We make pool equipment and sell it through specialist dealers, who also repair it. Operators of small public pools, such as hotels and schools, ask us for a corded underwater cleaning robot that works unattended between opening hours.

1. We expect to sell 4,000 a year.
2. It cleans the floor, walls and waterline of pools up to 15 m long. It travels at 0.2 m/s or more and can turn on the spot.
3. It filters at least 17 m³/h with a clean filter, and holds 2 kg of wet dirt. Staff empty it without tools.
4. It runs from our existing poolside unit, which gives 29 V and at most 180 W and contains the timer, fuse and stop button. The floating cable is 6.6 mm thick, with two power and two data cores.
5. It is protected to IP68 at 3 m depth, in chlorinated water up to 30 °C, and it stands in the sun between runs.
6. With its handle up it measures at most 450 mm long, 500 mm wide and 450 mm high. It weighs at most 9 kg without cable.
7. One person lifts it out by the handle while it is still full of water, a pull of 200 N. Most of the water has left within 15 seconds, and the dirt stays in.
8. Staff can change its course along the waterline by hand, without tools, to suit the pool.
9. When it is closed, nothing thicker than 8 mm can reach a fast-turning part.
10. A dealer changes the worn scrubbing and running parts with a screwdriver, leaving the body and handle in place. Any motor unit can be exchanged alone.

**Design reasoning**

**What holds it to a wall**

The wall decides more than the floor does. Under water the robot must be nearly weightless, yet something has to press it to the tiles. One pump can do both jobs if it draws water in at the belly and throws it out at the back. I aim for 19 m³/h, or 5.3 kg/s. Through a grille with about 1,820 mm² free, that leaves at 2.9 m/s and pushes with 5.3 × 2.9 = 15 N. Side outlets would filter as well but give no push, so the outlet sits in the middle of the roof.

Foam floats trim the flooded robot to about 0.5 kg, an estimate to be checked in a tank. Climbing then takes 5 N of grip from 15 N of push, a friction coefficient of 0.33.

The propeller is 63 mm across with 65 mm pitch and turns at 2,800 rpm. Without slip it would move 32 m³/h through its annulus, so 19 allows about 40 per cent slip. Its motor gives 0.25 N m, which is 73 W at that speed.

**Four brushes that are also the wheels**

To turn on the spot, left and right need separate drives. I considered a motor inside each roller. The brush tubes are 63 mm inside at their widest, and the gear ring alone is 57 mm before its screw ears and a sealed case. So the drives go into the tub, one per side, and a toothed track takes each one's power to a front and a rear roller. Both rollers of a pair turn freely on one standing 8 mm axle.

The brushes are PVA foam, 90 mm across, and touch first. The track's ribs run at 38 mm radius, 7 mm clear of the floor until the wet foam gives. With the pulley at 72 rpm, the rollers make 56 rpm. That is 0.26 m/s on the brushes and 0.20 m/s on the tracks, and the difference makes the foam scrub.

The pulley sits high, at 108 mm. A track running straight to it from the rollers would wrap it by only 40°, or two teeth. Two tension wheels press the upper run down and raise that to 145°, about seven teeth. They run on eccentrics with 2.5 mm throw, which also slacken the track for changing.

**Gears and heat in a sealed case**

A 20 W motor gives 0.045 N m at 4,200 rpm; I run it at 3,530, for 72 at the pulley. Two planetary stages of 7:1 make 49:1, and at 80 per cent efficiency the pulley gets 1.75 N m. That is 50 N at the brushes of each side, far more than the climb needs; the reserve is for grit and leaves. The driver's limit of 2.9 A, against 1.1 A rated, gives about 4.6 N m, and I size the parts for 5. A worm would need fewer parts but would waste roughly half the power inside a closed box.

At 5 N m each tooth contact carries 57 N in the second stage and about 9 N in the first. So the first planets are acetal, while the second are sintered bronze on steel pins. The steel ring gear serves both rows.

The 8 mm stainless output shaft runs in two 698 bearings behind a lip seal, on hard chrome. Its flat would press on the pulley with about 90 MPa, too much for acetal, so the pulley is moulded over a sintered stainless hub. A stub on the pulley runs in the side plate and supports the outer end.

At its full rating the motor loses 24 × 1.1 − 20 = 6.4 W. An aluminium plate with two padded wings carries this to the wet walls of the case. I estimate 5 K/W, so 32 K over the pool. In 30 °C water that leaves 18 K, or 3.6 W, for the control board on the same plate before the thermistor stops everything at 80 °C.

The pump motor has its own oil-filled steel can, in the stream.

**Where the dirt goes**

A filter opened from above would spare staff turning the robot over, but the outlet and pump occupy the middle of the roof. I choose a bag on a bottom lid, with two lobes either side of the pump and drives. It holds nearly 3 litres, enough for 2 kg of wet dirt. Two catches that swing by 40° hold the lid. Flaps close the two inlets when the flow stops, and four rubber flaps on the flanks drain the tub through 16 slots above the lid.

**A handle that floats**

The handle's sealed PVC tube displaces 0.65 litre and weighs about 0.26 kg, so it lifts with about 4 N. Its pivots slide 22 mm either way and lock in three positions. Set to opposite ends, they turn the handle by 8°, which changes the course along the waterline.

Full of water and dirt, the robot weighs about 8 + 10 + 2 = 20 kg, hence the 200 N. The pull acts 47 mm outside the studs that carry each handle bracket. With the pivot at an end notch, 64/84 of that side's load falls on the nearer stud. An even lift would give a plain round stud about 18 MPa in bending and 4 MPa in tension. Lifted by one end of the tube, that doubles to about 44 MPa, and ABS yields near 40. So each stud has a rib above and a rib below, 28 mm from end to end, which cut the bending to a sixth. A one-ended lift then gives 6 + 8 = 14 MPa, and a jerk that doubles the pull 28 MPa. I haven't calculated the tub's wall behind the studs, so a one-ended lift must be tested before release, since 20 kg could land on someone's feet.

**Making and building it**

At 4,000 a year, moulds suit the body, with its many bosses and seats. The outer shell is ASA for the sun, the tub and lid are ABS. The drives' sealed cases are glass-filled PBT, which hardly swells, and wet-running parts are mostly acetal. Metal gears are sintered, motor plates stamped, and axles cut from bright 316 rod.

The drives and pump are built and leak-tested first, then go into the tub from below. Roof, covers and handle follow, then rollers, tracks and side plates, and last the screen and lid. The supply cable enters under a hood, passes two clips and plugs into the right drive, where the board is. Plugged cables run from there to the left drive and the pump.

Four screws free a side plate, and with it tracks and brushes. The pump comes out downward once lid, screen, outlet, propeller and the floats on one side are off. A drive needs the pump out first, as well as its side plate and pulley, because its shaft has to be drawn 37 mm inward.

**Check against the brief**

- Volume: the chosen processes suit 4,000 a year; tooling is not costed.
- Speed and turning: met, 0.20 m/s at the slowest, so a 15 m length takes 75 s. The motors' rated 4,200 rpm would give 0.24 m/s, which leaves room for slip.
- Walls and waterline: to be tested with a light bag. Missed with a bag full of sand: if 2 kg weighs half that under water, the grip needed rises to the full 15 N. This stays open: either the jet must push harder, or the buyer must agree to walls and waterline first, the floor last and a bag emptied before every run. That answer isn't in yet, nor are the control program and manual that would follow from it; a pool trial must show how much sand it gathers on the way.
- Flow: 19 m³/h calculated, to be tested.
- Dirt and emptying: met, but the robot must be turned over.
- Power: the limit is met, as the board holds the total to the 6.2 A available. At 29 V the pump takes 3.5 A and the tracks 0.9 A each, 5.3 A in all. Full output isn't shown yet: 23 m of cable loses some of the voltage, and the same work then takes more current. I need the size of its power cores to work that out. With both tracks jammed the pump is slowed.
- IP68 at 3 m, heat in 30 °C water, and ageing by chlorine and sun: to be tested.
- Size: met, 390 × 445 × 390 mm. Mass: met, about 8 kg.
- Lifting: by calculation the studs hold an even lift and a lift by one end at every setting; the wall behind them, the arms and the lid's catches are to be tested. Draining: about ten seconds estimated, to be tested with a full bag, which must also show that the dirt stays in.
- Course setting: by hand, with two finger buttons, as asked; how far 8° changes the course is to be tested.
- Access: met; the widest opening in the grille takes a 7.0 mm rod, the drain slots are 7.5 mm wide against the 8 mm allowed, and the bag closes the inlets.
- Service: met for the worn parts. Each motor unit is replaced alone, but a drive only after the pump has been taken out.

One more weak spot is the axle, which has no support between the side plates. If both tracks stall and neither of its rollers takes any drive, it carries 380 N near each end. That gives about 13.7 N m in the middle, or 270 MPa. Cold-drawn bar takes this and annealed bar doesn't, so the axles are specified as cold-drawn.

design.py (build123d, millimetres) builds the pieces and their assembly, and ends with product, the parts list, where each made piece names the folder of its shop programs. Part 1 of 4:

FILE: design.py
"""Tracked pool cleaning robot: two sealed planetary track drives, an oil-filled pump, four foam brushes and a filter bag."""

import math
from functools import cache

from build123d import *
from build123d.topology import SkipClean


# Pieces on the robot's flanks are drawn with x along the travel, y up and z outward; a name ending in _OUT is such a z.
WALL = 2.5
DRAFT = 0.6  # degrees, on bosses and ribs
SHUT_OFF = 4  # degrees, on edges along which a mould's halves shut on each other
BLEND, RIB_BLEND = 1.25, 1  # radii of inside corners between walls, and at ribs
GAP = 0.2  # each side of a seam
PILOT_42, PILOT_35, PILOT_29 = 3.4, 2.8, 2.4  # for #8, #6 and #4 thread-forming screws
CLEAR_42, CLEAR_35, CLEAR_29 = 4.6, 3.9, 3.3

# Rollers
AXLE_X, AXLE_Z, AXLE_D, AXLE_L = 150, 45, 8, 413
AXLE_BORE = 8.25  # of spacers and washers
BRUSH_D, BRUSH_OUT, BRUSH_GRIP = 90, (5, 138), 1.5
TUBE_D, TUBE_OUT, TUBE_FLANGE_D = 68, (3, 153.5), 71
FIN_H, FIN_T = 3.5, 2  # the fins that drive a brush
WHEEL_FLANGE_D, WHEEL_OUT = 70, (143, 184, 188)  # spigot's end, flange's back, face
HUB_D, HUB_BORE, HUB_L, HUB_FLANGE = 15.6, 11, 14, (15, 1)  # for the bushes in the rollers
SPACER_D, SPACER_W = 18, 3.6
WASHER_D, WASHER_T = 18, 1
BUSH_D, BUSH_FLANGE_D, BUSH_OUT = 13, 17, (189.2, 190.7, 206.5)

# Tracks
TRACK_OUT = (154.5, 182.5)
TRACK_BAND, TRACK_RIB, TRACK_TOOTH_R, GROOVE_R = 3, 2.5, 2.3, 2.7
TRACK_MID = sum(TRACK_OUT) / 2
TRACK_TEETH, CORD_T, CORD_W = 95, 0.6, 27
WHEEL_TEETH, WHEEL_PITCH_R = 23, 34
PULLEY_TEETH = 18
PULLEY_PITCH_R = WHEEL_PITCH_R * PULLEY_TEETH / WHEEL_TEETH
DRIVE_Z = 108
PULLEY_OUT, PULLEY_STUB_D = (153, 185, 196), 8  # rim's end, face, stub's end
INSERT_AF, INSERT_OUT = 17, (157.2, 181.2)  # the pulley's steel hub
IDLER_X, IDLER_Z, IDLER_D, IDLER_OUT = 54, 99, 40, (151.4, 184)
# The tension wheels run on eccentrics, which let the track out by 5 mm or take up 6
ECCENTRIC_D, ECCENTRIC_OUT, THROW, THROW_ANGLE, LEVER_L = 20, (148.5, 151, 184.4), 2.5, -30, 33
NOTCHES, NOTCH_R, NOTCH_H = 24, (6, 9.2), 0.5  # the serration that keeps an eccentric set

# Chassis: a tub that is open below
TUB_X, TUB_Y, TUB_Z, DECK_Z, TUB_WALL, TUB_DRAFT = 95.5, 148, 24, 226, 3, 0.75
TUB_CORNER, RIM_CORNER, GABLE = 19, 10, 24
DECK_UNDER = DECK_Z - TUB_WALL
DUCT_D, SEAT_Z = 66, 247
POST_SPOTS, IDLER_SPOTS = [(50, 38), (-50, 38)], [(IDLER_X, IDLER_Z), (-IDLER_X, IDLER_Z)]
POST_D, POST_BORE, POST_OUT, STUD_D = 11.6, 8.4, (149, 162), 8.3  # tip, floor; the studs on the tub
ROUND_SPOTS, ROUND_D, ROUND_OUT = [(74, 51), (-74, 51)], 36, 153.5  # low round rims on the flanks
DRAIN_X, DRAIN_Z, DRAIN_SIZE, DRAIN_T, DRAIN_STEM, DRAIN_STEM_X = 23, 78, (42, 34), 1, 4, 12  # flaps that hang from two stems
DRAIN_SLOT, DRAIN_SLOT_PITCH, DRAIN_SLOT_Z = 7.5, 9.5, (47, 72)  # four under each flap
TRIM_SIZE, TRIM_SPOTS, TRIM_WEB = (134, 44, 62), [(72, 118), (-72, 118)], 16  # floats on the tub's ends
TRIM_RELIEF = (10, 12, 20)  # width, depth and slant of the steps at their corners, which clear the end panels' arms
ENTRY_Y, ENTRY_Z, ENTRY_D = -113, 186.5, 22  # the supply cable's way into the tub; its plug passes the hole
LEAD_D, CLIP_D = 6.6, 6.4  # the cable, and the clips that squeeze it
CLIP_X, CLIP_REACH, CLIP_BAND = (-73, -60), 11.5, 1.2
CLIP_Z = ENTRY_Z + CLIP_D / 2 + CLIP_BAND

# Roof, end panels and side covers
SEAM_Y, CREASE_X, HEM_Z = 151, 137.5, 86
ROOF_TOP, ROOF_RX, ROOF_RY = 259.5, 172, 900
PLATEAU, PLATEAU_EDGE = 1.2, [(64, 0), (66, 42), (72, 82), (79, 114), (75, 134), (56, 144), (0, 146)]
END_R, END_Z, END_PLAN_R, HEM_BAND = 192, 57, 950, 5
PAD_X, PAD_Y, PAD_Z, PAD_TURN, PAD_SIZE, PAD_T = 49, 108, 263.5, 58, (52, 20.5), 2.5
PAD_BOSS = [(230, 74, 40), (PAD_Z, 55, 23.5)]  # height, length and width of the boss under a pad
PAD_SPOTS = [(a * PAD_X, b * PAD_Y) for a in (1, -1) for b in (1, -1)]
PAD_FOOT_Z, PAD_PEG_X, PAD_BLEND = 238, 16, 3
BLANKS = [((-33, -49), 9, PLATEAU, 118, 190), ((88, -138), 7, 0, -80, 160)]  # rims of unopened cable ports: place, radius, level, start, sweep
OUTLET_SIZE, OUTLET_TOP, OUTLET_RX, OUTLET_RY, OUTLET_D, OUTLET_SPOKES = (47, 70), 266.5, 110, 600, 60, 12
PAN_GAP = 0.6  # round the outlet: room for the stub of its gate
OUTLET_SCREWS = [(0, 52), (0, -52)]
GATE_ROOM = (11, 0.7)  # width and depth of the notches in the outlet's throat, which clear the gate's stub on the duct's rim
TAB_X, TAB_Y, TAB_Z = 128, 110, 172
PANEL_SLOT = (140, 143.5)
CHEEK_R, CHEEK_Z, CHEEK_OUT, CHEEK_CREASE_Z = 252, 76, -34.5, 178
CHEEK_PLAN_R = math.sqrt(CHEEK_R**2 - (CHEEK_CREASE_Z - CHEEK_Z) ** 2)
FENDER_R, FENDER_Z, FENDER_OUT, FENDER_RISE = 148, 65, 54, 10
COVER_SCREWS, COVER_BOSS_OUT = [(149, 110), (-149, 110)], 188
CHEEK_SCREWS, CHEEK_BOSS_OUT = [(70, 181), (-70, 181)], 162
PIP_AT, PIP_D = (-71, 214), 4
SEAM_NOTCHES = [(94, 97), (100, 106)]  # heights of the two notches in an end panel's edge
HOOD_AT, HOOD_D, HOOD_OUT = (-116, 148), 35, (153, 182)
# Side plate, as outlines from its rim outward: out, end, bottom, top at the ends, top in the middle, lower and upper corner
PLATE_ROWS = [(185, 172.5, 26.5, 91, 135.5, 24, 5), (193, 171.7, 27.1, 90.2, 130, 24, 5), (200, 169.5, 28.5, 89, 121, 23, 7),
              (206, 164, 32, 81, 104, 20, 12), (210, 156, 37, 69, 85, 14, 12), (213, 143, 44, 58, 65, 6, 6)]
PLATE_FACE = [(0, 207), (60, 208.3), (110, 211.7), (135, 212.5), (180, 212)]  # x, out
PLATE_RIM_OUT, PLATE_NOTCH = 191, (38, 47, 36)
PLATE_STEP_Z, RIM_NOTCH_OUT = 87, 172  # where the plate's rim steps back, and where a side cover's notch for it begins

# Handle
PIVOT_Z, HANDLE_Z, HANDLE_SWING = 173, 360, 90  # folded, the arms lie on the side covers
GRIP_D, GRIP_WALL, GRIP_L = 48.3, 3.7, 356  # 1 1/2 inch pipe, schedule 40
SOCKET_R, SOCKET_OUT = 28.5, (151.5, 180)
KEY_AF, KEY_OUT = 10, (190, 197.5)  # the hexagon that keys each arm to the tube: mouth and floor of its pocket
# Arm: height, half width, outer edge
ARM_ROWS = [(PIVOT_Z - 1, 12.7, 217), (204, 15, 218.3), (245, 18, 220), (287, 21.8, 221.5),
            (310, 24, 219), (330, 25.8, 215.2), (350, 27.3, 210.4), (364, 27, 206.2)]
ARM_INNER = [(150, 197.5), (162, 197.5), (174, 197.5), (187, 197.8), (209, 200.5), (228, 204.3), (252, 206), (281, 203), (300, 196.6), (317, 185), (332, 170.5), (347, 155), (366, 153)]
HEEL = (13.3, 217.6, 5.5)  # radius, outer face, edge
PIN_D, PIN_HEAD_D, PIN_OUT, CLIP_OUT = 8, 12, (150.4, 156.8, 221), 213.6
CLIP_GROOVE = (7.6, 0.9)  # DIN 471, for 8 mm
SLIDER_W, SLIDER_H, SLIDER_OUT, SLIDER_TRAVEL = 13, 20, (156.8, 158.8, 197.2), 22
SLIDER_OVERRUN = 0.6  # past the outer notches, to the stops
SLOT_X = (34, 35.5)  # half the slots in bracket and cover, in which the sliders lie askew when the handle is set diagonally
BRACKET_SCREWS, BRACKET_OUT = [(42, PIVOT_Z), (-42, PIVOT_Z)], (147, 159, 162, 185)
LEDGE_SCREWS, LEDGE_SIZE, LEDGE_OUT = [(22, 152), (-22, 152)], (60, 12), (190, 197, 200.3)
PEG_AT, PEG_D, PEG_OUT, PEG_ROOM = (0, LEDGE_SCREWS[0][1]), 4.2, 198.4, 0.7  # locates the lower bracket, which leaves room for the gate's stub on its tip
BUTTON_SIZE, BUTTON_R, BUTTON_CENTRE, BUTTON_SKIRT_Z = (36.5, 17), 100, (128, 155), (235, 221)
LOCK_X, LOCK_OUT, LOCK_FOOT_Z, LOCK_TRAVEL = 32, (150.4, 154), 160, 8
LOCK_NOTCH, LOCK_FLANK = 12.8, 1.5  # a notch's width, and how far its upright flanks rise past the pin's centre
SPRING_X, SPRING_D, SPRING_WIRE, SPRING_FITTED, SPRING_FREE = 17, 6, 0.6, 16, 19
LOCK_MID = sum(LOCK_OUT) / 2
HANDLE_YAW = math.degrees(math.atan(SLIDER_TRAVEL / LOCK_MID))  # with the pins in opposite notches

# Drive unit: z = 0 on the tub's inner face
CASE_X, CASE_UP, CASE_CORNER, CASE_Z = 33.5, (-33.5, 58.5), 14.5, (-101.5, -13)
CASE_SCREWS = [(s * 38.5, up) for s in (1, -1) for up in (-20, 14, 47)]
DRIVE_SCREWS = [(38.5, -4), (-38.5, -4)]
NOSE_D, NOSE_Z = 26, 8.5
MODULE, SUN_TEETH, PLANET_TEETH, RING_TEETH, GEAR_SHIFT, GEAR_W = 0.7, 12, 30, 72, 0.3, 7
STAGE = 1 + RING_TEETH / SUN_TEETH
ORBIT, PLANET_BORE = MODULE * (SUN_TEETH + PLANET_TEETH) / 2, 4.1
PLANET_SPOTS = [(ORBIT * math.cos(math.radians(a)), ORBIT * math.sin(math.radians(a))) for a in (0, 120, 240)]
RING_D, RING_Z = 57, (-37.4, -18.7)
RING_SCREWS = [(a * 23, b * 23) for a in (1, -1) for b in (1, -1)]
STAGE_Z = (-37, -26)  # where each row of planets begins
CARRIER_D, CARRIER_Z = 41, (-18.5, -13.5, -12.5)
BEARING_D, BEARING_W, SEAL_W = 19, 6, 7  # 698 bearing, 8 x 19 x 7 seal
SHAFT_D, SHAFT_FLAT, SHAFT_END, SHAFT_CLIP_Z = 8, 3, 37, -0.5
FLAT_Z, RUN_OUT_R = 13, 10  # a flat that a seal passes runs out in this radius
PLATE_T, PLATE_BEND, PLATE_HALF = 3, 3, 27.8  # the motor plate's sheet, inner radius and half width
TAB_W, TAB_RELIEF, WING_L, SHELF_L = 32, 2.5, 45, 40  # its wings and its shelf
WING_PAD, WING_GAP, BOARD_PAD = 1, 0.8, 0.5
MOTOR_D, MOTOR_L, MOTOR_Z, MOTOR_SCREWS = 42, 50, RING_Z[0] - PLATE_T, [(12.5, 0), (-12.5, 0)]  # 42 mm frame, 13 mm pilot, two M3
MOTOR_SCREW_SINK, PILOT_D = 0.2, 13.1  # the hole for the motor's pilot
BOARD_SIZE, BOARD_UP, BOARD_T = (59, 85.6), 33.5, 1.6
BOARD_MID, BOARD_SCREWS = -56, [(10, 21), (-10, 21)]  # on the board, y points away from the tub
HEADERS, HEADER_Y, MOTOR_HEADER = [(-12, 3.96, 4), (19.5, 2.5, 2), (6, 3.96, 3)], -36, (22.5, 28)  # supply, link and pump: x, pitch, poles
PORT_Z, PORT_D, PORT_FLAT = (-31, -58, -85), 16, 7  # supply, link and pump: M16 barrels with a flat
PORT_FLANGE, PORT_GROOVE, PORT_L, PORT_NOSE = (22, 3), (20, 1.15), 7, (12, 8)
PLUG_AXIS, PLUG_TAIL = 15, 22

# Pump
CAN_D, CAN_T, CAN_Z = 60, 1, (128, 191)
PUMP_FLANGE, PUMP_POSTS = 74, [(a * 29, b * 29) for a in (1, -1) for b in (1, -1)]
CAP_TOP, CAP_SPIGOT_Z, CAP_ENTRY_Z, FILL_AT = 208.5, 183, 200, (0, -19.5)
GLAND_D, GLAND_THREAD, GLAND_H = 12, 8, 22  # M12 x 1.5
PUMP_BEARING_Z, PUMP_SEAL_Z, PRELOAD_GAP, ANVIL_D = (132, 196), 204.5, 1, 16
STATOR_Z, STATOR_BORE, WINDING, ROTOR_BORE = (150, 176), 36, 5.5, 10
ROTOR_SEAT, ROTOR_LEAD, ROTOR_COLLAR = ROTOR_BORE + 0.03, 9.6, 11.5
PUMP_SHAFT_TOP = 240
PROP_D, PROP_HUB_D, PROP_Z, PROP_PITCH, PROP_BLADES, PROP_SWEEP = 63, 15, (225, 244), 65, 3, 96  # for about 19 m3/h against 0.08 bar at 2,800 rpm
FLOAT_SIZE, FLOAT_SPOTS = (32, 86, 25), [(a * 61, b * 57) for a in (1, -1) for b in (1, -1)]
FLOAT_BACK, FLOAT_BEVEL = 9, 18  # from its screw to the guard's side; under the gable
GUARD_X, GUARD_Y, GUARD_Z, GUARD_T, GUARD_EAR = (46.5, 49.5), 141.5, (66, DECK_UNDER - GAP), 2.2, (57, 207)
GUARD_PITCH, GUARD_RIB_T, GUARD_RIB_Z, GUARD_HAUNCH = 13.6, 2.9, (74, 164, 178), 5  # of its windows; its ribs' root, and their floor, shoulder and tip

# Bottom lid
LID_X, LID_Y, LID_RIM_Z, LID_HOLE_Y = 91.5, 144, 44, 49.5
INLET_AT, INLET_SLOT, INLET_FRAME, INLET_Z = (61.5, -63), (26, 113), (41, 137), (20, 42)
VALVE_HINGE, VALVE_SWING = (14.5, 45.5), 60
CATCH_AT, CATCH_W, CATCH_L, CATCH_Z, CATCH_SWING = (14, -100), 22, 52, (27.8, 31.4, 41), 40
CATCH_RIB_Y, CATCH_RELIEF = -129, 0.8
KEEPER_X, LID_EARS, LID_EAR = (-30, 41), [(-44, -37), (29, 45)], 2  # the tub's keeper for a catch, and the lid's ears beside it
CATCH_STUD, CATCH_SLOT = 8.6, (-15, 28)
DETENT_H, DETENT_R, CATCH_SPRING = 0.4, 8.3, 1  # four ridges, which a wave washer of that height draws into the lid: 7 N at the grip
CATCH_RAMP = (4, 1.5, 34)  # length, rise and bearing of the ramp that draws the lid home
HOOP_X, HOOP_Y, HOOP_Z, HOOP_D, HOOP_R = 79, 133, (28, 176), 3, 16
BAG_T, BAG_STEP, BAG_HEM_Z, BAG_SADDLE, BAG_GRIP = 1.5, 6, 35, (51.5, 61), 0.3
BAG_LOBE_R, BAG_SADDLE_R = 10, 12.5
BAG_X, BAG_Y = 91.2, 143.7  # the lid's rim, which nips the bag's hem against the tub

FLANKS = [Plane.XZ, Plane.XZ.rotated((0, 0, 180))]  # right, left
ENDS = [Plane.YZ, Plane.YZ.rotated((0, 0, 180))]  # front, rear


def tan(degrees):
    return math.tan(math.radians(degrees))


def polar(r, degrees):
    return r * math.cos(math.radians(degrees)), r * math.sin(math.radians(degrees))


def tub_in(z):
    """How far the tub's walls have leant in at a height."""
    return (z - TUB_Z) * tan(TUB_DRAFT)


DRIVE_OUT = TUB_Y - TUB_WALL - tub_in(DRIVE_Z)


def cone(d, z0, z1, at=(0, 0), draft=DRAFT):
    """A round that is d across at z0 and narrows towards z1."""
    base, h = Plane((*at, z0), x_dir=(-3, 4, 0), z_dir=(0, 0, z1 - z0)), abs(z1 - z0)
    return Solid.make_cone(d / 2, d / 2 - h * tan(draft), h, base) if draft else Solid.make_cylinder(d / 2, h, base)


def block(x0, x1, y0, y1, z0, z1):
    return Solid.make_box(abs(x1 - x0), abs(y1 - y0), abs(z1 - z0), Plane((min(x0, x1), min(y0, y1), min(z0, z1))))


def slab(x0, x1, y0, y1, z0, z1, corner=0, draft=DRAFT):
    """A block with round corners that has its size at z0 and narrows towards z1."""
    with BuildPart() as p:
        with BuildSketch(Plane(((x0 + x1) / 2, (y0 + y1) / 2, z0), x_dir=(1, 0, 0), z_dir=(0, 0, z1 - z0))):
            RectangleRounded(abs(x1 - x0), abs(y1 - y0), corner) if corner else Rectangle(abs(x1 - x0), abs(y1 - y0))
        extrude(amount=abs(z1 - z0), taper=draft)
    return p.part.solid()


def hexagon(flats, z0, z1, at=(0, 0)):
    """A hexagon of that size across its flats at z0, which narrows towards z1."""
    with BuildPart() as p:
        with BuildSketch(Plane((*at, z0), x_dir=(1, 0, 0), z_dir=(0, 0, z1 - z0))):
            RegularPolygon(flats / 2, 6, major_radius=False)
        extrude(amount=abs(z1 - z0), taper=DRAFT)
    return p.part.solid()


def prism(points, z0, z1, on=Plane.XY):
    return on * Solid.extrude(Face(Wire.make_polygon([(*p, z0) for p in points])), (0, 0, z1 - z0))


def turned(profile, angle=360):
    """A body of revolution about z from (radius, z) points."""
    return Solid.revolve(Face(Wire.make_polygon([(r, 0, z) for r, z in profile])), angle, Axis.Z)


def oval(at, turn, rows):
    """A loft through ellipses: rows of height, length and width."""
    return Solid.make_loft([Pos(*at, z) * Rot(Z=turn) * Wire([Edge.make_ellipse(a / 2, b / 2)]) for z, a, b in rows], len(rows) == 2)


def bosses(d, z0, z1, spots=((0, 0),), draft=DRAFT, on=(Plane.XY,), mode=Mode.ADD):
    add([plane * cone(d, z0, z1, at, draft) for plane in on for at in spots], mode=mode)


def holes(d, z0, z1, spots=((0, 0),), draft=0, on=(Plane.XY,)):
    bosses(d, z0, z1, spots, draft, on, Mode.SUBTRACT)


def pilots(d, z0, z1, spots=((0, 0),), on=(Plane.XY,)):
    """Cored holes for thread-forming screws, which enter at z0; d is their size halfway down."""
    holes(d + abs(z1 - z0) * tan(DRAFT), z0, z1, spots, DRAFT, on)


def cut(*solids):
    add(list(solids), mode=Mode.SUBTRACT)


def inside_corners(part):
    """The edges along which two faces of a part meet in a sharp inside corner."""
    sides = {}
    for face in part.faces():
        for edge in face.edges():
            sides.setdefault(edge, []).append(face)
    turn = lambda edge, faces: faces[0].normal_at(edge @ 0.5).cross(edge % 0.5).dot(faces[-1].normal_at(edge @ 0.5))
    return ShapeList(edge for edge, faces in sides.items() if turn(edge, faces) > 0.5)


def both(shape):
    """A feature and its twin, half a turn about z."""
    return [shape, Rot(Z=180) * shape]


def flatted(d, flat, z0, z1, draft=0):
    """A round with one flat, on +x; it has these sizes at z0 and widens towards z1."""
    return cone(d, z0, z1, draft=-draft) - slab(flat, d, -d, d, z0, z1, draft=draft)


def ridge(r0, r1, z, height, grow=0):
    """A ridge along +x with flanks of 45 degrees, standing on z."""
    top, foot = 0.15 + grow, 0.15 + grow + abs(height)
    return prism([(-foot, z), (foot, z), (top, z + height), (-top, z + height)], r0, r1, Plane.YZ)


def shaft_flat(z0, z1):
    """What the mill takes off for a flat that a seal's lip has to pass: it runs out below z0."""
    return block(SHAFT_FLAT, 5, -5, 5, z0, z1) + Plane.XZ * cone(2 * RUN_OUT_R, -5, 5, (SHAFT_FLAT + RUN_OUT_R, z0), 0)


# ---------------------------------------------------------------- the body's skin

def dome(top, rx, ry, half=158):
    """A crown with the radius rx along the travel and ry across it."""
    x, drop = polar(rx, 25)[0], rx - polar(rx, 25)[1]
    arc = Edge.make_three_point_arc((-x, 0, top - drop), (0, 0, top), (x, 0, top - drop))
    foot = Wire.make_polygon([(x, 0, top - drop), (x, 0, top - rx), (-x, 0, top - rx), (-x, 0, top - drop)], close=False)
    axis, angle = Axis((0, 0, top - ry), (1, 0, 0)), math.degrees(math.asin(half / (ry - rx)))
    return Solid.revolve(Face(Wire([arc, *foot.edges()])).rotate(axis, -angle), 2 * angle, axis)


@cache
def roof_dome(inset=0):
    return dome(ROOF_TOP - inset, ROOF_RX - inset, ROOF_RY - inset)


@cache
def end_dome(inset=0):
    """The curved +x end of the body, which the end panel and the side covers share."""
    low, mid, high = [(x, 0, END_Z + z) for x, z in (polar(END_R - inset, a) for a in (3, 30, 58))]
    back = Wire.make_polygon([high, (-40, 0, high[2]), (-40, 0, low[2]), low], close=False)
    axis = Axis((END_R - END_PLAN_R, 0, 0), (0, 0, 1))
    return Solid.revolve(Face(Wire([Edge.make_three_point_arc(low, mid, high), *back.edges()])).rotate(axis, -18), 36, axis)


def lens(grow, z0, z1, draft=0):
    """The pointed oval of a lock button, on the -y seam."""
    a, b = BUTTON_SIZE
    r = (a * a + b * b) / (2 * b)
    return cone(2 * (r + grow), z0, z1, (0, -SEAM_Y + r - b), draft).intersect(cone(2 * (r + grow), z0, z1, (0, -SEAM_Y - r + b), draft)).solid()


def pad_boss(at, inset=0):
    (z0, a0, b0), (z1, a1, b1) = PAD_BOSS
    return oval(at, math.copysign(PAD_TURN, at[0] * at[1]), [(z0, a0 - 2 * inset, b0 - 2 * inset), (z1 - inset, a1 - inset, b1 - 1.5 * inset)])


def outlet_oval(grow, z0, z1, lean=0.4):
    a, b = (2 * (half + grow) for half in OUTLET_SIZE)
    return oval((0, 0), 90, [(z0, b, a), (z1, b + lean, a + lean)])


def pad_pegs(at):
    dx, dy = polar(PAD_PEG_X, math.copysign(PAD_TURN, at[0] * at[1]))
    return [(at[0] + s * dx, at[1] + s * dy) for s in (1, -1)]


TAB_SPOTS = [(a * TAB_X, b * TAB_Y) for a in (1, -1) for b in (1, -1)]


@cache
def make_roof():
    with BuildSketch(Plane.XY.offset(200)) as waist:
        with BuildLine():
            half = PLATEAU_EDGE + [(-x, y) for x, y in PLATEAU_EDGE[-2::-1]]
            Spline(*half, *[(-x, -y) for x, y in half[1:-1]], periodic=True)
        make_face()
    plateau = extrude(waist.sketch, amount=80).intersect(roof_dome(-PLATEAU)).solid().cut(*both(lens(9, 190, 290)))
    with BuildPart() as pan:
        add(outlet_oval(PAN_GAP, SEAT_Z, 270))
        fillet(pan.faces().sort_by(Axis.Z)[0].edges(), PAN_GAP)
    with SkipClean(), BuildPart() as roof:
        add(roof_dome())
        add(plateau)
        add([pad_boss(at) for at in PAD_SPOTS])
        fillet(roof.edges(Select.NEW).filter_by(lambda edge: edge.is_closed), PAD_BLEND)
        cut(roof_dome(WALL).fuse(*[pad_boss(at, WALL) for at in PAD_SPOTS]))
        add(block(-CREASE_X + GAP, CREASE_X - GAP, -SEAM_Y + GAP, SEAM_Y - GAP, 165, 280), mode=Mode.INTERSECT)
        for at, r, level, start, sweep in BLANKS:
            rim = Pos(*at) * Rot(Z=start) * turned([(r - 1, 200), (r, 200), (r, 270), (r - 1, 270)], sweep)
            add(rim.intersect(roof_dome(-level - 0.6)).solid() - roof_dome(1.5))
        # the outlet's pan
        add(outlet_oval(WALL + 0.3, SEAT_Z - WALL, 262).intersect(roof_dome(1)).solid())
        cut(pan.part)
        bosses(7.6, SEAT_Z - 1, SEAT_Z - 15, OUTLET_SCREWS)
        pilots(PILOT_35, SEAT_Z + 1, SEAT_Z - 16, OUTLET_SCREWS)
        holes(DUCT_D + 2 * WALL + 1.5, 240, 250)
        holes(11, 240, 250, PUMP_POSTS)  # with the outlet off, a driver reaches the pump's screws
        # tubes that stand on the deck, and bosses for the end panels
        bosses(13.4, PAD_Z - 1, PAD_FOOT_Z, PAD_SPOTS)
        holes(8.8, PAD_FOOT_Z - 1, PAD_Z + 1, PAD_SPOTS, -DRAFT)
        holes(3.2, PAD_Z - 4, PAD_Z + 1, [peg for at in PAD_SPOTS for peg in pad_pegs(at)])
        add([cone(8.4, TAB_Z, 200, at, -DRAFT).intersect(roof_dome(1)).solid() for at in TAB_SPOTS])
        cut(*[cone(PILOT_42 + 0.15, TAB_Z, 200, at).intersect(roof_dome(WALL)).solid() for at in TAB_SPOTS])
        cut(*both(lens(0.6, 200, 270)))
    return roof.part.fillet(RIB_BLEND, inside_corners(roof).filter_by(lambda edge: edge.is_closed and edge.length > 100))  # under the pan's rim and the pads


@cache
def make_pad():
    a, b = PAD_SIZE
    with BuildPart() as pad:
        add(oval((0, 0), 0, [(0, a, b), (PAD_T, a - 1.4, b - 1.4)]))
        add(oval((0, 0), 0, [(PAD_T, a - 14, b - 9), (PAD_T + 0.5, a - 15, b - 10)]))
        bosses(8.8, 0, PAD_FOOT_Z + 0.3 - PAD_Z)
        bosses(3, 0, -3, [(PAD_PEG_X, 0), (-PAD_PEG_X, 0)])
        pilots(PILOT_42, PAD_FOOT_Z - PAD_Z, PAD_T + 1)
    return pad.part


@cache
def outlet_dome(inset=0):
    return dome(OUTLET_TOP - inset, OUTLET_RX - inset, OUTLET_RY - inset, 80)


@cache
def make_outlet():
    r, grille_z = OUTLET_D / 2, OUTLET_TOP - 11
    with BuildPart() as outlet:
        add(outlet_oval(0, SEAT_Z, 270, -0.8))
        add(outlet_dome(), mode=Mode.INTERSECT)
        cut(outlet_oval(-WALL, SEAT_Z - 1, 270, -0.8).intersect(outlet_dome(WALL)).solid())
        add([s.intersect(outlet_dome(1)).solid() for s in (cone(DUCT_D + 4, SEAT_Z, 270, draft=-DRAFT), *[cone(11.4, SEAT_Z, 270, at, -DRAFT) for at in OUTLET_SCREWS])])
        fillet(inside_corners(outlet), BLEND)
        cut(*both(slab(r, DUCT_D / 2 + 4, -GATE_ROOM[0] / 2, GATE_ROOM[0] / 2, SEAT_Z, SEAT_Z + GATE_ROOM[1], draft=10)))
        cut(turned([(0, SEAT_Z - 1), (DUCT_D / 2, SEAT_Z - 1), (DUCT_D / 2 - 0.1, SEAT_Z + 1), (r, 260), (r - 0.15, 270), (0, 270)]))
        hub = turned([(5.5, grille_z), (7.8, grille_z), (8, 270), (0, 270), (0, OUTLET_TOP - WALL), (5.3, OUTLET_TOP - WALL)])
        hoop = turned([(21.2, grille_z), (23, grille_z), (23.2, 270), (21, 270)])  # no opening passes a rod of 7.2 mm
        spokes = [Rot(Z=15 + k * 360 / OUTLET_SPOKES) * slab(7, r + 2.5, -1.1, 1.1, 270, grille_z) for k in range(OUTLET_SPOKES)]
        add(hub.fuse(hoop, *spokes).intersect(outlet_dome(0.4)).solids())
        holes(7.2, SEAT_Z + WALL, 271, OUTLET_SCREWS, -DRAFT)
        holes(CLEAR_35, SEAT_Z - 1, 252, OUTLET_SCREWS)
    return outlet.part


STRUT_Z = (98, 114)
STRUT_X = TUB_X - tub_in(STRUT_Z[0]) + GAP


ARM_ROOT = SEAM_Y - GAP
CREASE_Z = [(0, 188), (50, 188), (100, 182), (200, 182)]  # y, and a height just over the end panel's inner edge at the crease
SEAM_Z, SEAM_SLOPE = 157, 1.6  # that edge's height at the seam, over the arm, and how steeply it falls there


def under_crease(z, edge):
    """The x of a face that leans away from an end panel's crease, below that height of its edge."""
    return CREASE_X + GAP - (edge - z) * tan(SHUT_OFF)


def past_seam():
    """All that lies beyond a plane that leans away under an end panel's right seam."""
    lean = tan(SHUT_OFF)
    on = Plane((COVER_SCREWS[0][0], -ARM_ROOT, SEAM_Z), z_dir=(SEAM_SLOPE * lean, -1, lean))
    return on * block(-200, 200, -200, 200, 0, 200)


def seam_notches(out=SEAM_Y + 1):
    return [FLANKS[0] * block(160, 200, z0, z1, SEAM_Y - 2.4, out) for z0, z1 in SEAM_NOTCHES]


def cover_arm():
    """Reaches from an end panel under the right side cover, for the screw at its corner."""
    (x, z), root, tip = COVER_SCREWS[0], ARM_ROOT, COVER_BOSS_OUT - 15
    web = slab(x - 1.7, x + 1.7, -root - 6, -118, 175, z - 6, draft=0.5).intersect(end_dome(1)).solid() - past_seam()
    fin = prism([(-root + 1, z - 4), (-tip - 3, z - 3.7), (-tip - 3, z + 3.7), (-root, z + 40), (-root + 1, z + 40)], x - 2, x + 2, Plane.YZ)
    with BuildPart() as arm:
        add(web.intersect(prism([(-root - 5, z - 4.1), (-root + 8, z - 4.1), (-118, 175), (-root - 5, 175)], x - 2, x + 2, Plane.YZ)).solid())
        add([fin.intersect(slab(x - 1.1, x + 1.1, 2 - root, -tip - 4, z, z + rise, draft=0.5)).solid() for rise in (50, -10)])
        bosses(8.8, tip - 2, COVER_BOSS_OUT, [(x, z)], on=FLANKS[:1])
        pilots(PILOT_42, COVER_BOSS_OUT, tip, [(x, z)], FLANKS[:1])
    return arm.part.solid()


@cache
def make_end_panel():
    x0, y = CREASE_X + GAP, SEAM_Y - GAP
    with BuildPart() as panel:
        add(end_dome())
        add(end_dome(-0.6).intersect(block(150, 200, -160, 160, 70, HEM_Z + HEM_BAND)).solid())
        cut(end_dome(WALL))
        add(block(x0, 200, -160, 160, HEM_Z, 200), mode=Mode.INTERSECT)
        bevel = [(r, s * (y - (r - END_R + WALL) * tan(5))) for r, s in ((140, -1), (220, -1), (220, 1), (140, 1))]  # draft on the seams' edges
        add(Pos(-11, 0, END_Z) * Rot(X=90) * Rot(Z=-90) * turned(bevel), mode=Mode.INTERSECT)
        # the middle rib, with a strut that bears on the tub
        strut = [(STRUT_X, STRUT_Z[0]), (190, STRUT_Z[0]), (190, 195), *[(under_crease(z, CREASE_Z[0][1]), z) for z in (195, STRUT_Z[1])], (STRUT_X, STRUT_Z[1])]
        add(prism(strut, -3, 3, Plane.XZ).intersect(slab(80, 200, -1.6, 1.6, 200, 90, draft=0.5)).solid().intersect(end_dome(1)).solid())
        for s in (1, -1):  # tabs under the roof
            upright = [(under_crease(TAB_Z - 3, CREASE_Z[2][1]), TAB_Z - 3), (x0 + 2.2, TAB_Z - 3), (x0 + 2.6, 190), (under_crease(190, CREASE_Z[2][1]), 190)]
            add(prism(upright, s * TAB_Y - 9, s * TAB_Y + 9, Plane.XZ).intersect(end_dome(1)).solid())
            add(slab(TAB_X - 7, x0 + 2, s * TAB_Y - 8, s * TAB_Y + 8, TAB_Z, TAB_Z - 3, 1))
            cut(slab(PANEL_SLOT[0] - 1, PANEL_SLOT[0] + 1, s * PANEL_SLOT[1] - 3, s * PANEL_SLOT[1] + 3, 190, 160, 0.6))
        holes(CLEAR_42, TAB_Z - 4, TAB_Z + 1, TAB_SPOTS[:2])
        arm, notches = cover_arm(), seam_notches()
        add([arm, arm.mirror(Plane.XZ)])
        cut(*notches, *[notch.mirror(Plane.XZ) for notch in notches])
    return panel.part


@cache
def cheek(inset=0):
    """The bulge round the handle's pivot: a ball above its crease, a drum below."""
    r, drum = CHEEK_R - inset, CHEEK_PLAN_R - inset
    crease = math.degrees(math.acos(drum / r))
    low, mid, high = [(0, CHEEK_Z + z, CHEEK_OUT + out) for out, z in (polar(r, a) for a in (crease, 38, 52))]
    back = Wire.make_polygon([high, (0, 90, high[2]), (0, 90, low[2]), low], close=False)
    axis = Axis((0, 0, CHEEK_OUT), (0, 1, 0))
    return Solid.revolve(Face(Wire([Edge.make_three_point_arc(low, mid, high), *back.edges()])).rotate(axis, -44), 88, axis)


@cache
def cover_body(inset=0):
    drum = Solid.make_cylinder(FENDER_R - inset, 400, Plane((-200, FENDER_Z, FENDER_OUT), x_dir=(0, 0, -1), z_dir=(1, 0, 0)))
    end = Rot(X=-90) * end_dome(inset)
    halves = [drum.intersect(block(0, 200, 75, 200, 140, 220)).solid().intersect(end).solid()]
    fender = halves[0].fuse(halves[0].mirror(Plane.YZ)).clean()
    return fender.fuse(cheek(inset).intersect(block(-200, 200, 80, 300, 142, 220)).solid()).solid()


def plate_outline(out, end, bottom, top_end, top_mid, low_r, high_r, inset=0):
    with BuildSketch(Plane.XY.offset(out)) as outline:
        with BuildLine():
            x, z = end - inset, top_end - inset
            Polyline((-x, z), (-x, bottom + inset), (x, bottom + inset), (x, z))
            ThreePointArc((x, z), (0, top_mid - inset), (-x, z))
        make_face()
        fillet(outline.vertices().group_by(Axis.Y)[0], low_r - inset)
        fillet(outline.vertices().group_by(Axis.Y)[-1], high_r - inset)
    return outline.sketch.face().outer_wire()


SUNK_SCREWS = [(COVER_SCREWS, COVER_BOSS_OUT), (CHEEK_SCREWS, CHEEK_BOSS_OUT)]


def cover_shape(hood):
    seam, (hood_in, hood_out), within = SEAM_Y + GAP, HOOD_OUT, cover_body(WALL - 0.1)
    _, end, _, top_end, top_mid, *_ = PLATE_ROWS[0]
    with BuildPart() as cover:
        add(cover_body())
        cut(cover_body(WALL), block(-200, 200, 60, 300, 130, seam))
        cut(prism([(60, 140), (HEM_Z - 11 * tan(FENDER_RISE), 140), (HEM_Z + 59 * tan(FENDER_RISE), 210), (60, 210)], -200, 200, Plane.YZ))
        with BuildSketch(Plane.XY.offset(RIM_NOTCH_OUT)):
            with BuildLine():
                rim = ThreePointArc((end + 1, top_end + 0.3), (0, top_mid + 0.8), (-end - 1, top_end + 0.3))
                Polyline(rim @ 1, (-end - 1, 60), (end + 1, 60), rim @ 0)
            make_face()
        extrude(amount=50, mode=Mode.SUBTRACT)
        add([cone(12.4, out, 200, at, -DRAFT).intersect(cover_body(1)).solid() for spots, out in SUNK_SCREWS for at in spots])
        add(cone(PIP_D, 140, 200, PIP_AT).intersect(cheek(-0.4)).solid() - cheek(1))
        add([cone(9, LEDGE_OUT[0], 200, at, -DRAFT).intersect(cover_body(1)).solid() for at in LEDGE_SCREWS])
        for s in (1, -1):  # tongues behind the end panels
            add(slab(s * 162, s * 186, 102, 104.8, 199, seam - 7).intersect(cover_body(1)).solid() - block(s * 170.5, s * 190, 100, 106, 140, seam))
        fillet(inside_corners(cover).filter_by(lambda edge: within.is_inside(edge @ 0.5) and (edge @ 0.5).Z > seam + 1), RIB_BLEND)
        cut(block(-200, 200, 60, 120, PEG_OUT, 210))  # blunts the hem's two points
        bosses(PEG_D, CHEEK_OUT + CHEEK_PLAN_R - 1, PEG_OUT, [PEG_AT])
        for spots, out in SUNK_SCREWS:
            holes(8.6, out + WALL, 205, spots, -DRAFT)
            holes(CLEAR_42, out - 1, out + 4, spots)
        holes(CLEAR_35, LEDGE_OUT[0] - 1, 200, LEDGE_SCREWS)
        cut(slab(-SLOT_X[1], SLOT_X[1], PIVOT_Z - SLIDER_H / 2 - 0.6, PIVOT_Z + SLIDER_H / 2 + 0.6, 200, 180, 1))
        cut(Rot(X=-90) * lens(0.6, BUTTON_SKIRT_Z[1] - LOCK_TRAVEL - 0.5, 270))
        if hood:
            r = HOOD_D / 2
            barrel = Pos(*HOOD_AT) * turned([(0, hood_in), (r + 0.7, hood_in), (r, hood_out - 3), (r - 2, hood_out), (0, hood_out)])
            add((barrel - cover_body(1.2)).solids())
            add(cone(HOOD_D - 1, hood_in, 190, HOOD_AT, -DRAFT).intersect(cover_body(0.6)).solid())
            holes(HOOD_D - 6, hood_in + 3, 200, [HOOD_AT], -DRAFT)
            holes(ENTRY_D, hood_in - 1, hood_in + 4, [HOOD_AT])
    return cover.part


@cache
def make_side_cover():
    return cover_shape(False)


@cache
def make_hooded_cover():
    return cover_shape(True)


@cache
def plate_body(inset=0):
    lean = [(0.4, 1), (0.15, 1), (0.5, 0.95), (0.75, 0.8), (0.9, 0.6), (1, 0.4)]  # of the wall: along z, and in the outline
    body = Solid.make_loft([plate_outline(row[0] - inset * a, *row[1:], inset * b) for row, (a, b) in zip(PLATE_ROWS, lean)])
    face = [(-x, 0, out - inset) for x, out in PLATE_FACE[:0:-1]] + [(x, 0, out - inset) for x, out in PLATE_FACE]
    beyond = Wire([Edge.make_spline(face), *Wire.make_polygon([face[-1], (180, 0, 230), (-180, 0, 230), face[0]], close=False).edges()])
    top, foot, z = PLATE_NOTCH
    notch = [Wire.make_polygon([(s * (x + inset / 2), up + inset + lift, out) for s, x, up in ((1, foot + 7, 18), (1, top, z), (-1, top, z), (-1, foot + 7, 18))])
             for out, lift in ((180, 0), (216, 1))]
    return body.cut(Solid.extrude(Face(beyond), (0, 150, 0))).cut(Solid.make_loft(notch, True)).solid()


def rim_relief():
    """What the plate's rim lacks below its step."""
    low, step = PLATE_ROWS[0][0] - 1, PLATE_STEP_Z
    return prism([(0, low), (step + (PLATE_RIM_OUT - low) * tan(SHUT_OFF), low), (step, PLATE_RIM_OUT), (0, PLATE_RIM_OUT)], -200, 200, Plane.YZ)


PLATE_SCREWS = [(POST_SPOTS, POST_OUT[1]), (IDLER_SPOTS, ECCENTRIC_OUT[2])]  # the lower ones clamp the posts, the upper ones the eccentrics


@cache
def make_side_plate():
    """Its four screws alone hold it, so that brushes and tracks are changed with the covers and the handle on."""
    axles, inside = [(AXLE_X, AXLE_Z), (-AXLE_X, AXLE_Z)], plate_body(1)
    face, r = ECCENTRIC_OUT[2], STUD_D / 2
    with BuildPart() as plate:
        add(plate_body())
        cut(plate_body(WALL), rim_relief())
        for rib in (slab(-143, 143, 59, 61, 214, 194), *[slab(x - 1, x + 1, 24, 130, 214, 194) for x in (-104, 0, 104)]):
            add(rib.intersect(inside).solids())
        fillet(inside_corners(plate), RIB_BLEND)
        stand = [cone(BUSH_D + 4.5, BUSH_OUT[1], 214, at, -DRAFT) for at in axles]
        stand += [cone(POST_D + 0.75, 192, 214, at, -0.5) for at in POST_SPOTS]
        stand += [cone(POST_D + 1.5, ECCENTRIC_OUT[2], 214, at, -DRAFT) for at in IDLER_SPOTS]
        stand += [Pos(*at) * Rot(Z=a) * slab(-15, 15, -1.2, 1.2, 214, ECCENTRIC_OUT[2]) for at in IDLER_SPOTS for a in (45, 135)]  # keep the tension wheels on
        stand += [cone(PULLEY_STUB_D + 5, PULLEY_OUT[1] + WASHER_T + 0.2, 214, (0, DRIVE_Z), -DRAFT)]
        for feature in stand:
            add(feature.intersect(inside).solids())
        bosses(POST_D, POST_OUT[0], 192, POST_SPOTS, -0.5)
        bosses(POST_D + 1.5, face, face + 1.5, IDLER_SPOTS, -DRAFT)
        add([Pos(*at) * turned([(0, face), (r, face), (r - 0.05, face - 4), (r - 0.9, face - 5), (0, face - 5)]) for at in IDLER_SPOTS])
        holes(BUSH_D, BUSH_OUT[1], BUSH_OUT[2] + 0.4, axles, DRAFT)
        cut(cone(PULLEY_STUB_D + 0.3, PULLEY_OUT[1], 214, (0, DRIVE_Z)).intersect(plate_body(WALL)).solid())
        holes(POST_BORE + 0.2, POST_OUT[0] - 1, POST_OUT[1], POST_SPOTS, 0.5)
        for spots, out in PLATE_SCREWS:
            holes(POST_BORE - 0.2, out + WALL, 216, spots, -0.5)
            holes(CLEAR_42, out + WALL, out - 6, spots, -DRAFT)
    return plate.part


# ---------------------------------------------------------------- handle

def arm_section(z, half, out):
    """A U that is open towards the body."""
    nose = out - 0.96 * half
    a, b, c, d = (half + 0.9, z, 140), (half, z, nose), (-half, z, nose), (-half - 0.9, z, 140)
    return Wire([Edge.make_line(a, b), Edge.make_three_point_arc(b, (0, z, out), c), Edge.make_line(c, d), Edge.make_line(d, a)])


def arm_hollow_side(shift=0):
    """All that lies on the body's side of the arm's curved inner edge."""
    edge = [(-40, z, out + shift) for z, out in ARM_INNER]
    back = Wire.make_polygon([edge[-1], (-40, edge[-1][1], 120), (-40, edge[0][1], 120), edge[0]], close=False)
    return Solid.extrude(Face(Wire([Edge.make_spline(edge), *back.edges()])), (80, 0, 0))


@cache
def arm_blade(inset=0):
    rows = Edge.make_spline(ARM_ROWS).positions([k / 14 for k in range(15)])
    return Solid.make_loft([arm_section(z, half - inset, out - inset) for z, half, out in rows])


@cache
def arm_heel(inset=0):
    r, out = HEEL[0] - inset, HEEL[1] - inset
    with BuildPart() as heel:
        bosses(2 * r + 0.6, 190 - inset, out, [(0, PIVOT_Z)])
        fillet(heel.edges().group_by(Axis.Z)[-1], HEEL[2] - inset)
    return heel.part.solid()


@cache
def arm_socket(inset=0):
    r, (mouth, ball) = SOCKET_R - inset, SOCKET_OUT
    mouth -= 2 * inset
    tip = Edge.make_three_point_arc((0, r - 0.3, ball), (0, *(v + o for v, o in zip(polar(r - 0.3, 45), (0, ball)))), (0, 0, ball + r - 0.3))
    side = Wire.make_polygon([(0, 0, ball + r - 0.3), (0, 0, mouth), (0, r, mouth), (0, r - 0.3, ball)], close=False)
    return Pos(0, HANDLE_Z) * Solid.revolve(Face(Wire([tip, *side.edges()])), 360, Axis.Z)

@cache
def make_handle_arm():
    pivot, grip, hub = [(0, PIVOT_Z)], [(0, HANDLE_Z)], ARM_INNER[0][1]
    sleeve = Pos(0, HANDLE_Z) * turned([(GRIP_D / 2 + 0.45, 145), (SOCKET_R, 145), (SOCKET_R + 0.75, 215), (GRIP_D / 2 - 0.3, 215)])
    rib = slab(-1.3, 1.3, PIVOT_Z - 14, HANDLE_Z - SOCKET_R + 1.5, 225, 160, draft=0.5) - arm_hollow_side(3)
    brace = slab(-15, 15, PIVOT_Z - 1.3, PIVOT_Z + 1.3, 225, hub + 2.5, draft=0.5)
    key_boss = cone(15.4, KEY_OUT[0], 215, grip[0], -DRAFT)
    boss = Pos(0, PIVOT_Z) * Rot(Z=90) * turned([(0, hub + 0.2), (6.6, hub + 0.2), (6.75, CLIP_OUT - 2.9), (11.2, CLIP_OUT - 2.9), (11.4, 225), (0, 225)])
    with BuildPart() as room:
        add(arm_blade(WALL))
        add(arm_socket(WALL + 0.4))
        add(arm_heel(WALL))
        for feature in (sleeve, rib, brace, boss, key_boss):
            cut(feature)
    with BuildPart() as arm:
        add(arm_blade())
        add(arm_heel())
        cut(arm_hollow_side())
        add(arm_socket())
        add(sleeve.intersect(block(-22, 22, 300, HANDLE_Z, SOCKET_OUT[0], 176)).solid())
        cut(room.part)
        fillet(inside_corners(arm).filter_by(lambda edge: (edge @ 0.5).Y < HANDLE_Z - SOCKET_R + 1), RIB_BLEND)  # the rib's roots and the heel's
        holes(15, CLIP_OUT - 0.2, 225, pivot, -DRAFT)  # DIN 471: the clip opens to 14.7
        holes(PIN_D + 0.2, CLIP_OUT, hub - 1, pivot, -DRAFT)
        # one sunk screw holds the arm on the tube, so that the handle comes off for service
        cut(hexagon(KEY_AF, *KEY_OUT, grip[0]))
        holes(9, KEY_OUT[1] + WALL, 225, grip, -DRAFT)
        holes(CLEAR_42, KEY_OUT[0], 225, grip)
    return arm.part


@cache
def make_handle_tube():
    with BuildPart() as tube:
        with BuildSketch():
            Circle(GRIP_D / 2)
            Circle(GRIP_D / 2 - GRIP_WALL, mode=Mode.SUBTRACT)
        extrude(amount=GRIP_L / 2, both=True)
    return tube.part


@cache
def make_tube_plug():
    """Cemented into the tube in a jig that holds both hexagons in line, it keeps the air in; its screw hole is blind."""
    r, cap, tip = GRIP_D / 2 - GRIP_WALL - 0.05, 3, KEY_OUT[1] - GRIP_L / 2
    with BuildPart() as plug:
        add(turned([(0, cap), (GRIP_D / 2 - 0.6, cap), (GRIP_D / 2 - 0.6, 0), (r, 0), (r - 0.12, -12), (r - 0.8, -13), (r - 2.2, -13), (r - 2.4, 0), (0, 0)]))
        fillet(inside_corners(plug).sort_by(SortBy.RADIUS)[0], BLEND)
        add(hexagon(KEY_AF, cap, tip))
        pilots(PILOT_42, tip, cap + 1)
    return plug.part


def clip_groove(z):
    d, width = CLIP_GROOVE
    return turned([(d / 2, z), (d, z), (d, z + width), (d / 2, z + width)])


@cache
def make_handle_pin():
    head, neck, tip = PIN_OUT
    r = PIN_D / 2
    with BuildPart() as pin:
        add(turned([(0, head), (PIN_HEAD_D / 2 - 0.4, head), (PIN_HEAD_D / 2, head + 0.4), (PIN_HEAD_D / 2, neck), (r, neck), (r, tip - 0.8), (r - 0.8, tip), (0, tip)]))
        cut(clip_groove(CLIP_OUT))
    return pin.part


@cache
def make_slider():
    back, flange, face = SLIDER_OUT
    w, h = SLIDER_W / 2, SLIDER_H / 2
    with BuildPart() as slider:
        add(slab(-w, w, -h - 3, h + 3, back, flange, 1))
        bosses(SLIDER_W - 0.2, flange, face)
        add([slab(0.1 - w, w - 0.1, s * (h - 2.4), s * h, flange, face, draft=0.5) for s in (1, -1)])
        add(slab(-2.4, 2.4, -h + 1, h - 1, flange, face))
        holes(PIN_D + 0.2, face, back, draft=-0.55)
    return slider.part


@cache
def make_handle_bracket():
    foot, back, front, mouth = BRACKET_OUT
    x, h, shelf = SLOT_X[0], SLIDER_H / 2 + 0.2, LOCK_FOOT_Z - SPRING_FITTED
    with BuildPart() as bracket:
        add(block(-55, 55, shelf - 9, 204, back, front))
        add(slab(-x - 3, x + 3, PIVOT_Z - h - 3, PIVOT_Z + h + 3, front, mouth, 2, 0.5))
        add([slab(at - 1.2, at + 1.2, z + 2, PIVOT_Z - h - 1, front, mouth - 1) for at, z in LEDGE_SCREWS])
        bosses(8, front, LEDGE_OUT[0], LEDGE_SCREWS)
        # guides for the lock, and a shelf that seats its springs and stops its legs
        add([slab(s * (LOCK_X + 0.3), s * (LOCK_X + 4.8), shelf - 6, 201, back, foot) for s in (1, -1)])
        add(slab(-LOCK_X - 1, LOCK_X + 1, shelf - 6, shelf + 0.06, back, foot))
        fillet(inside_corners(bracket).filter_by_position(Axis.Z, back - 0.1, front + 0.1), RIB_BLEND)
        add(Solid.fuse(*[slab(-49, 49, shelf - 3, 198, back, end, 5) for end in (foot - 1, 200)]), mode=Mode.INTERSECT)
        add([slab(s * SPRING_X + k * 4.3 - 1, s * SPRING_X + k * 4.3 + 1, shelf - 1, shelf + 4, back, foot + 2) for s in (1, -1) for k in (1, -1)])
        add([slab(s * SPRING_X - 4, s * SPRING_X + 4, shelf - 1, shelf + 4, back, LOCK_MID + SPRING_D / 2 + 0.3) for s in (1, -1)])
        add([slab(s * 24, s * (LOCK_X + 1), z, z + 2.5, back, LOCK_OUT[1] + 0.3) for s in (1, -1) for z in (157, 194)])
        stop = SLIDER_TRAVEL + SLIDER_OVERRUN + SLIDER_W / 2  # the lugs of a slider meet these
        add([slab(s * stop, s * (LOCK_X + 1), PIVOT_Z + k * h, PIVOT_Z + k * (h + 3), back, SLIDER_OUT[0] - 0.6) for s in (1, -1) for k in (1, -1)])
        cut(slab(-x - 0.1, x + 0.1, PIVOT_Z - h - 0.1, PIVOT_Z + h + 0.1, foot, mouth + 1, draft=0.5))
        holes(CLEAR_42, back - 1, front + 1, BRACKET_SCREWS)
        pilots(PILOT_35, LEDGE_OUT[0], LEDGE_OUT[0] - 14, LEDGE_SCREWS)
        holes(4, back, LEDGE_OUT[0] - 16.5, LEDGE_SCREWS, DRAFT)
    return bracket.part


@cache
def make_lower_bracket():
    (x, z), (w, h) = LEDGE_SCREWS[0], LEDGE_SIZE
    with BuildPart() as ledge:
        add(slab(-w / 2, w / 2, z - h / 2, z + h / 2, 190, LEDGE_OUT[2], 5, 1))
        fillet(ledge.edges().group_by(Axis.Z)[-1], 1.5)
        cut(cheek())
        cut(*[slab(s * 4, s * (x - 6.5), z - h / 2 + WALL, z + h / 2 - WALL, 189, LEDGE_OUT[2] - WALL, 1) for s in (1, -1)])
        holes(7, LEDGE_OUT[1], LEDGE_OUT[2] + 1, LEDGE_SCREWS, -DRAFT)
        holes(CLEAR_35, 189, 200, LEDGE_SCREWS)
        holes(PEG_D + 0.35, 195, PEG_OUT + PEG_ROOM, [PEG_AT], DRAFT)
    return ledge.part


def button_crown(inset=0):
    out, z = BUTTON_CENTRE
    return Pos(0, -out, z) * Rot(Y=90) * Solid.make_sphere(BUTTON_R - inset)


def skirt_relief():
    """What the button's skirt lacks on the body's side."""
    inner, outer = BUTTON_SKIRT_Z
    return prism([(-LOCK_OUT[0] - (inner - outer + 1) * tan(SHUT_OFF), outer - 1), (-100, outer - 1), (-100, inner), (-LOCK_OUT[0], inner)], -100, 100, Plane.YZ)


def lock_stem(half=LOCK_X):
    lean, legs = 50 * tan(0.55), LOCK_FOOT_Z - SPRING_FITTED + LOCK_TRAVEL
    return slab(-half - lean, half + lean, -LOCK_OUT[1] - lean, -LOCK_OUT[0] + lean, 255, legs, draft=0.55)


@cache
def make_handle_lock():
    """Drawn upright on the -y flank. Pressing its button lowers the notches from the pin's head."""
    inner, outer = BUTTON_SKIRT_Z
    r, mid = PIN_HEAD_D / 2, -LOCK_MID
    with BuildPart() as lock:
        add(lens(0, outer, 260, 1))
        add(button_crown(), mode=Mode.INTERSECT)
        cut(*lens(-2.2, outer - 1, 260, 1).intersect(button_crown(WALL)).solid().cut(lock_stem(2 * LOCK_X)).solids())
        fillet(inside_corners(lock), RIB_BLEND)
        cut(skirt_relief())
        add(lock_stem().intersect(button_crown(1)).solid())
        cut(slab(7 - LOCK_X, LOCK_X - 7, mid - 5, mid + 5, 140, LOCK_FOOT_Z))
        bosses(2.4, LOCK_FOOT_Z + 1, LOCK_FOOT_Z - 4, [(SPRING_X, mid), (-SPRING_X, mid)])
        with BuildSketch(Plane.XZ.offset(LOCK_OUT[0] - 1)):
            with Locations((0, PIVOT_Z + LOCK_FLANK)):
                Rectangle(2 * (SLIDER_TRAVEL + SLIDER_OVERRUN) + LOCK_NOTCH, r + LOCK_TRAVEL - LOCK_FLANK + 1, align=(Align.CENTER, Align.MIN))
            with Locations([(k * SLIDER_TRAVEL, PIVOT_Z - r) for k in (-1, 0, 1)]):
                RectangleRounded(LOCK_NOTCH, 2 * r + 3, r - 1, align=(Align.CENTER, Align.MIN))
        extrude(amount=6, mode=Mode.SUBTRACT)
    return lock.part


@cache
def make_lock_spring():
    with BuildPart() as spring:
        bosses(SPRING_D, 0, SPRING_FITTED, draft=0)
        holes(SPRING_D - 2 * SPRING_WIRE, 0, SPRING_FITTED)
    return spring.part


# ---------------------------------------------------------------- chassis, guard, floats

def tub(inset=0, bottom=TUB_Z):
    """The tub's outside, or with an inset its room."""
    grow, top = -tub_in(bottom), DECK_Z - inset
    x, y, edge = TUB_X - inset + grow, TUB_Y - inset + grow, TUB_X - tub_in(DECK_Z) - GABLE - 0.41 * inset
    gable = prism([(-edge, top), (edge, top), (edge + 40, top - 40), (edge + 40, 0), (-edge - 40, 0), (-edge - 40, top - 40)], -160, 160, Plane.XZ)
    return slab(-x, x, -y, y, bottom, DECK_Z + 5, TUB_CORNER - inset + grow, TUB_DRAFT).intersect(gable).solid()


def wall_out(z):
    return TUB_Y - tub_in(z)


CLIP_SPOTS = [(x, ENTRY_Y - CLIP_REACH) for x in CLIP_X]
GUARD_SCREWS = [(GUARD_EAR[0], 0), (-GUARD_EAR[0], 0)]
DRAIN_SPOTS = [(DRAIN_X, DRAIN_Z), (-DRAIN_X, DRAIN_Z)]
DRIVE_SPOTS = [(x, DRIVE_Z + up) for x, up in DRIVE_SCREWS]
TRIM_X = TUB_X - tub_in(TRIM_SPOTS[0][1])


def flank_openings():
    """All that passes through a side wall of the tub, in the flank's own coordinates."""
    slots = [slab(x - DRAIN_SLOT / 2, x + DRAIN_SLOT / 2, *DRAIN_SLOT_Z, 150, 140, 1) for mid, _ in DRAIN_SPOTS for x in (mid + (k - 1.5) * DRAIN_SLOT_PITCH for k in range(4))]
    stems = [cone(DRAIN_STEM + 0.2, 140, 152, (x + s * DRAIN_STEM_X, z), 0) for x, z in DRAIN_SPOTS for s in (1, -1)]
    return [cone(NOSE_D + 0.4, 140, 152, (0, DRIVE_Z), -DRAFT), *[cone(CLEAR_42, 140, 152, at, 0) for at in DRIVE_SPOTS], *slots, *stems,
            slab(*CATCH_SLOT, CATCH_Z[0] - 0.12, CATCH_Z[1] + 0.8, 155, 143, draft=0.5)]


def entry_hole():
    return Plane.YZ * cone(ENTRY_D, -100, -86, (ENTRY_Y, ENTRY_Z), 0)


RIM_Z = TUB_Z + WALL + DETENT_H + 0.05  # stops the lid's corners; the lid hangs on its catches, and rises as they leave their detents


def ear_seats():
    return [seat for x0, x1 in LID_EARS for seat in both(slab(x0 - 0.4, x1 + 0.4, -LID_Y - LID_EAR - 0.3, 4 - LID_Y, TUB_Z - 1, RIM_Z))]
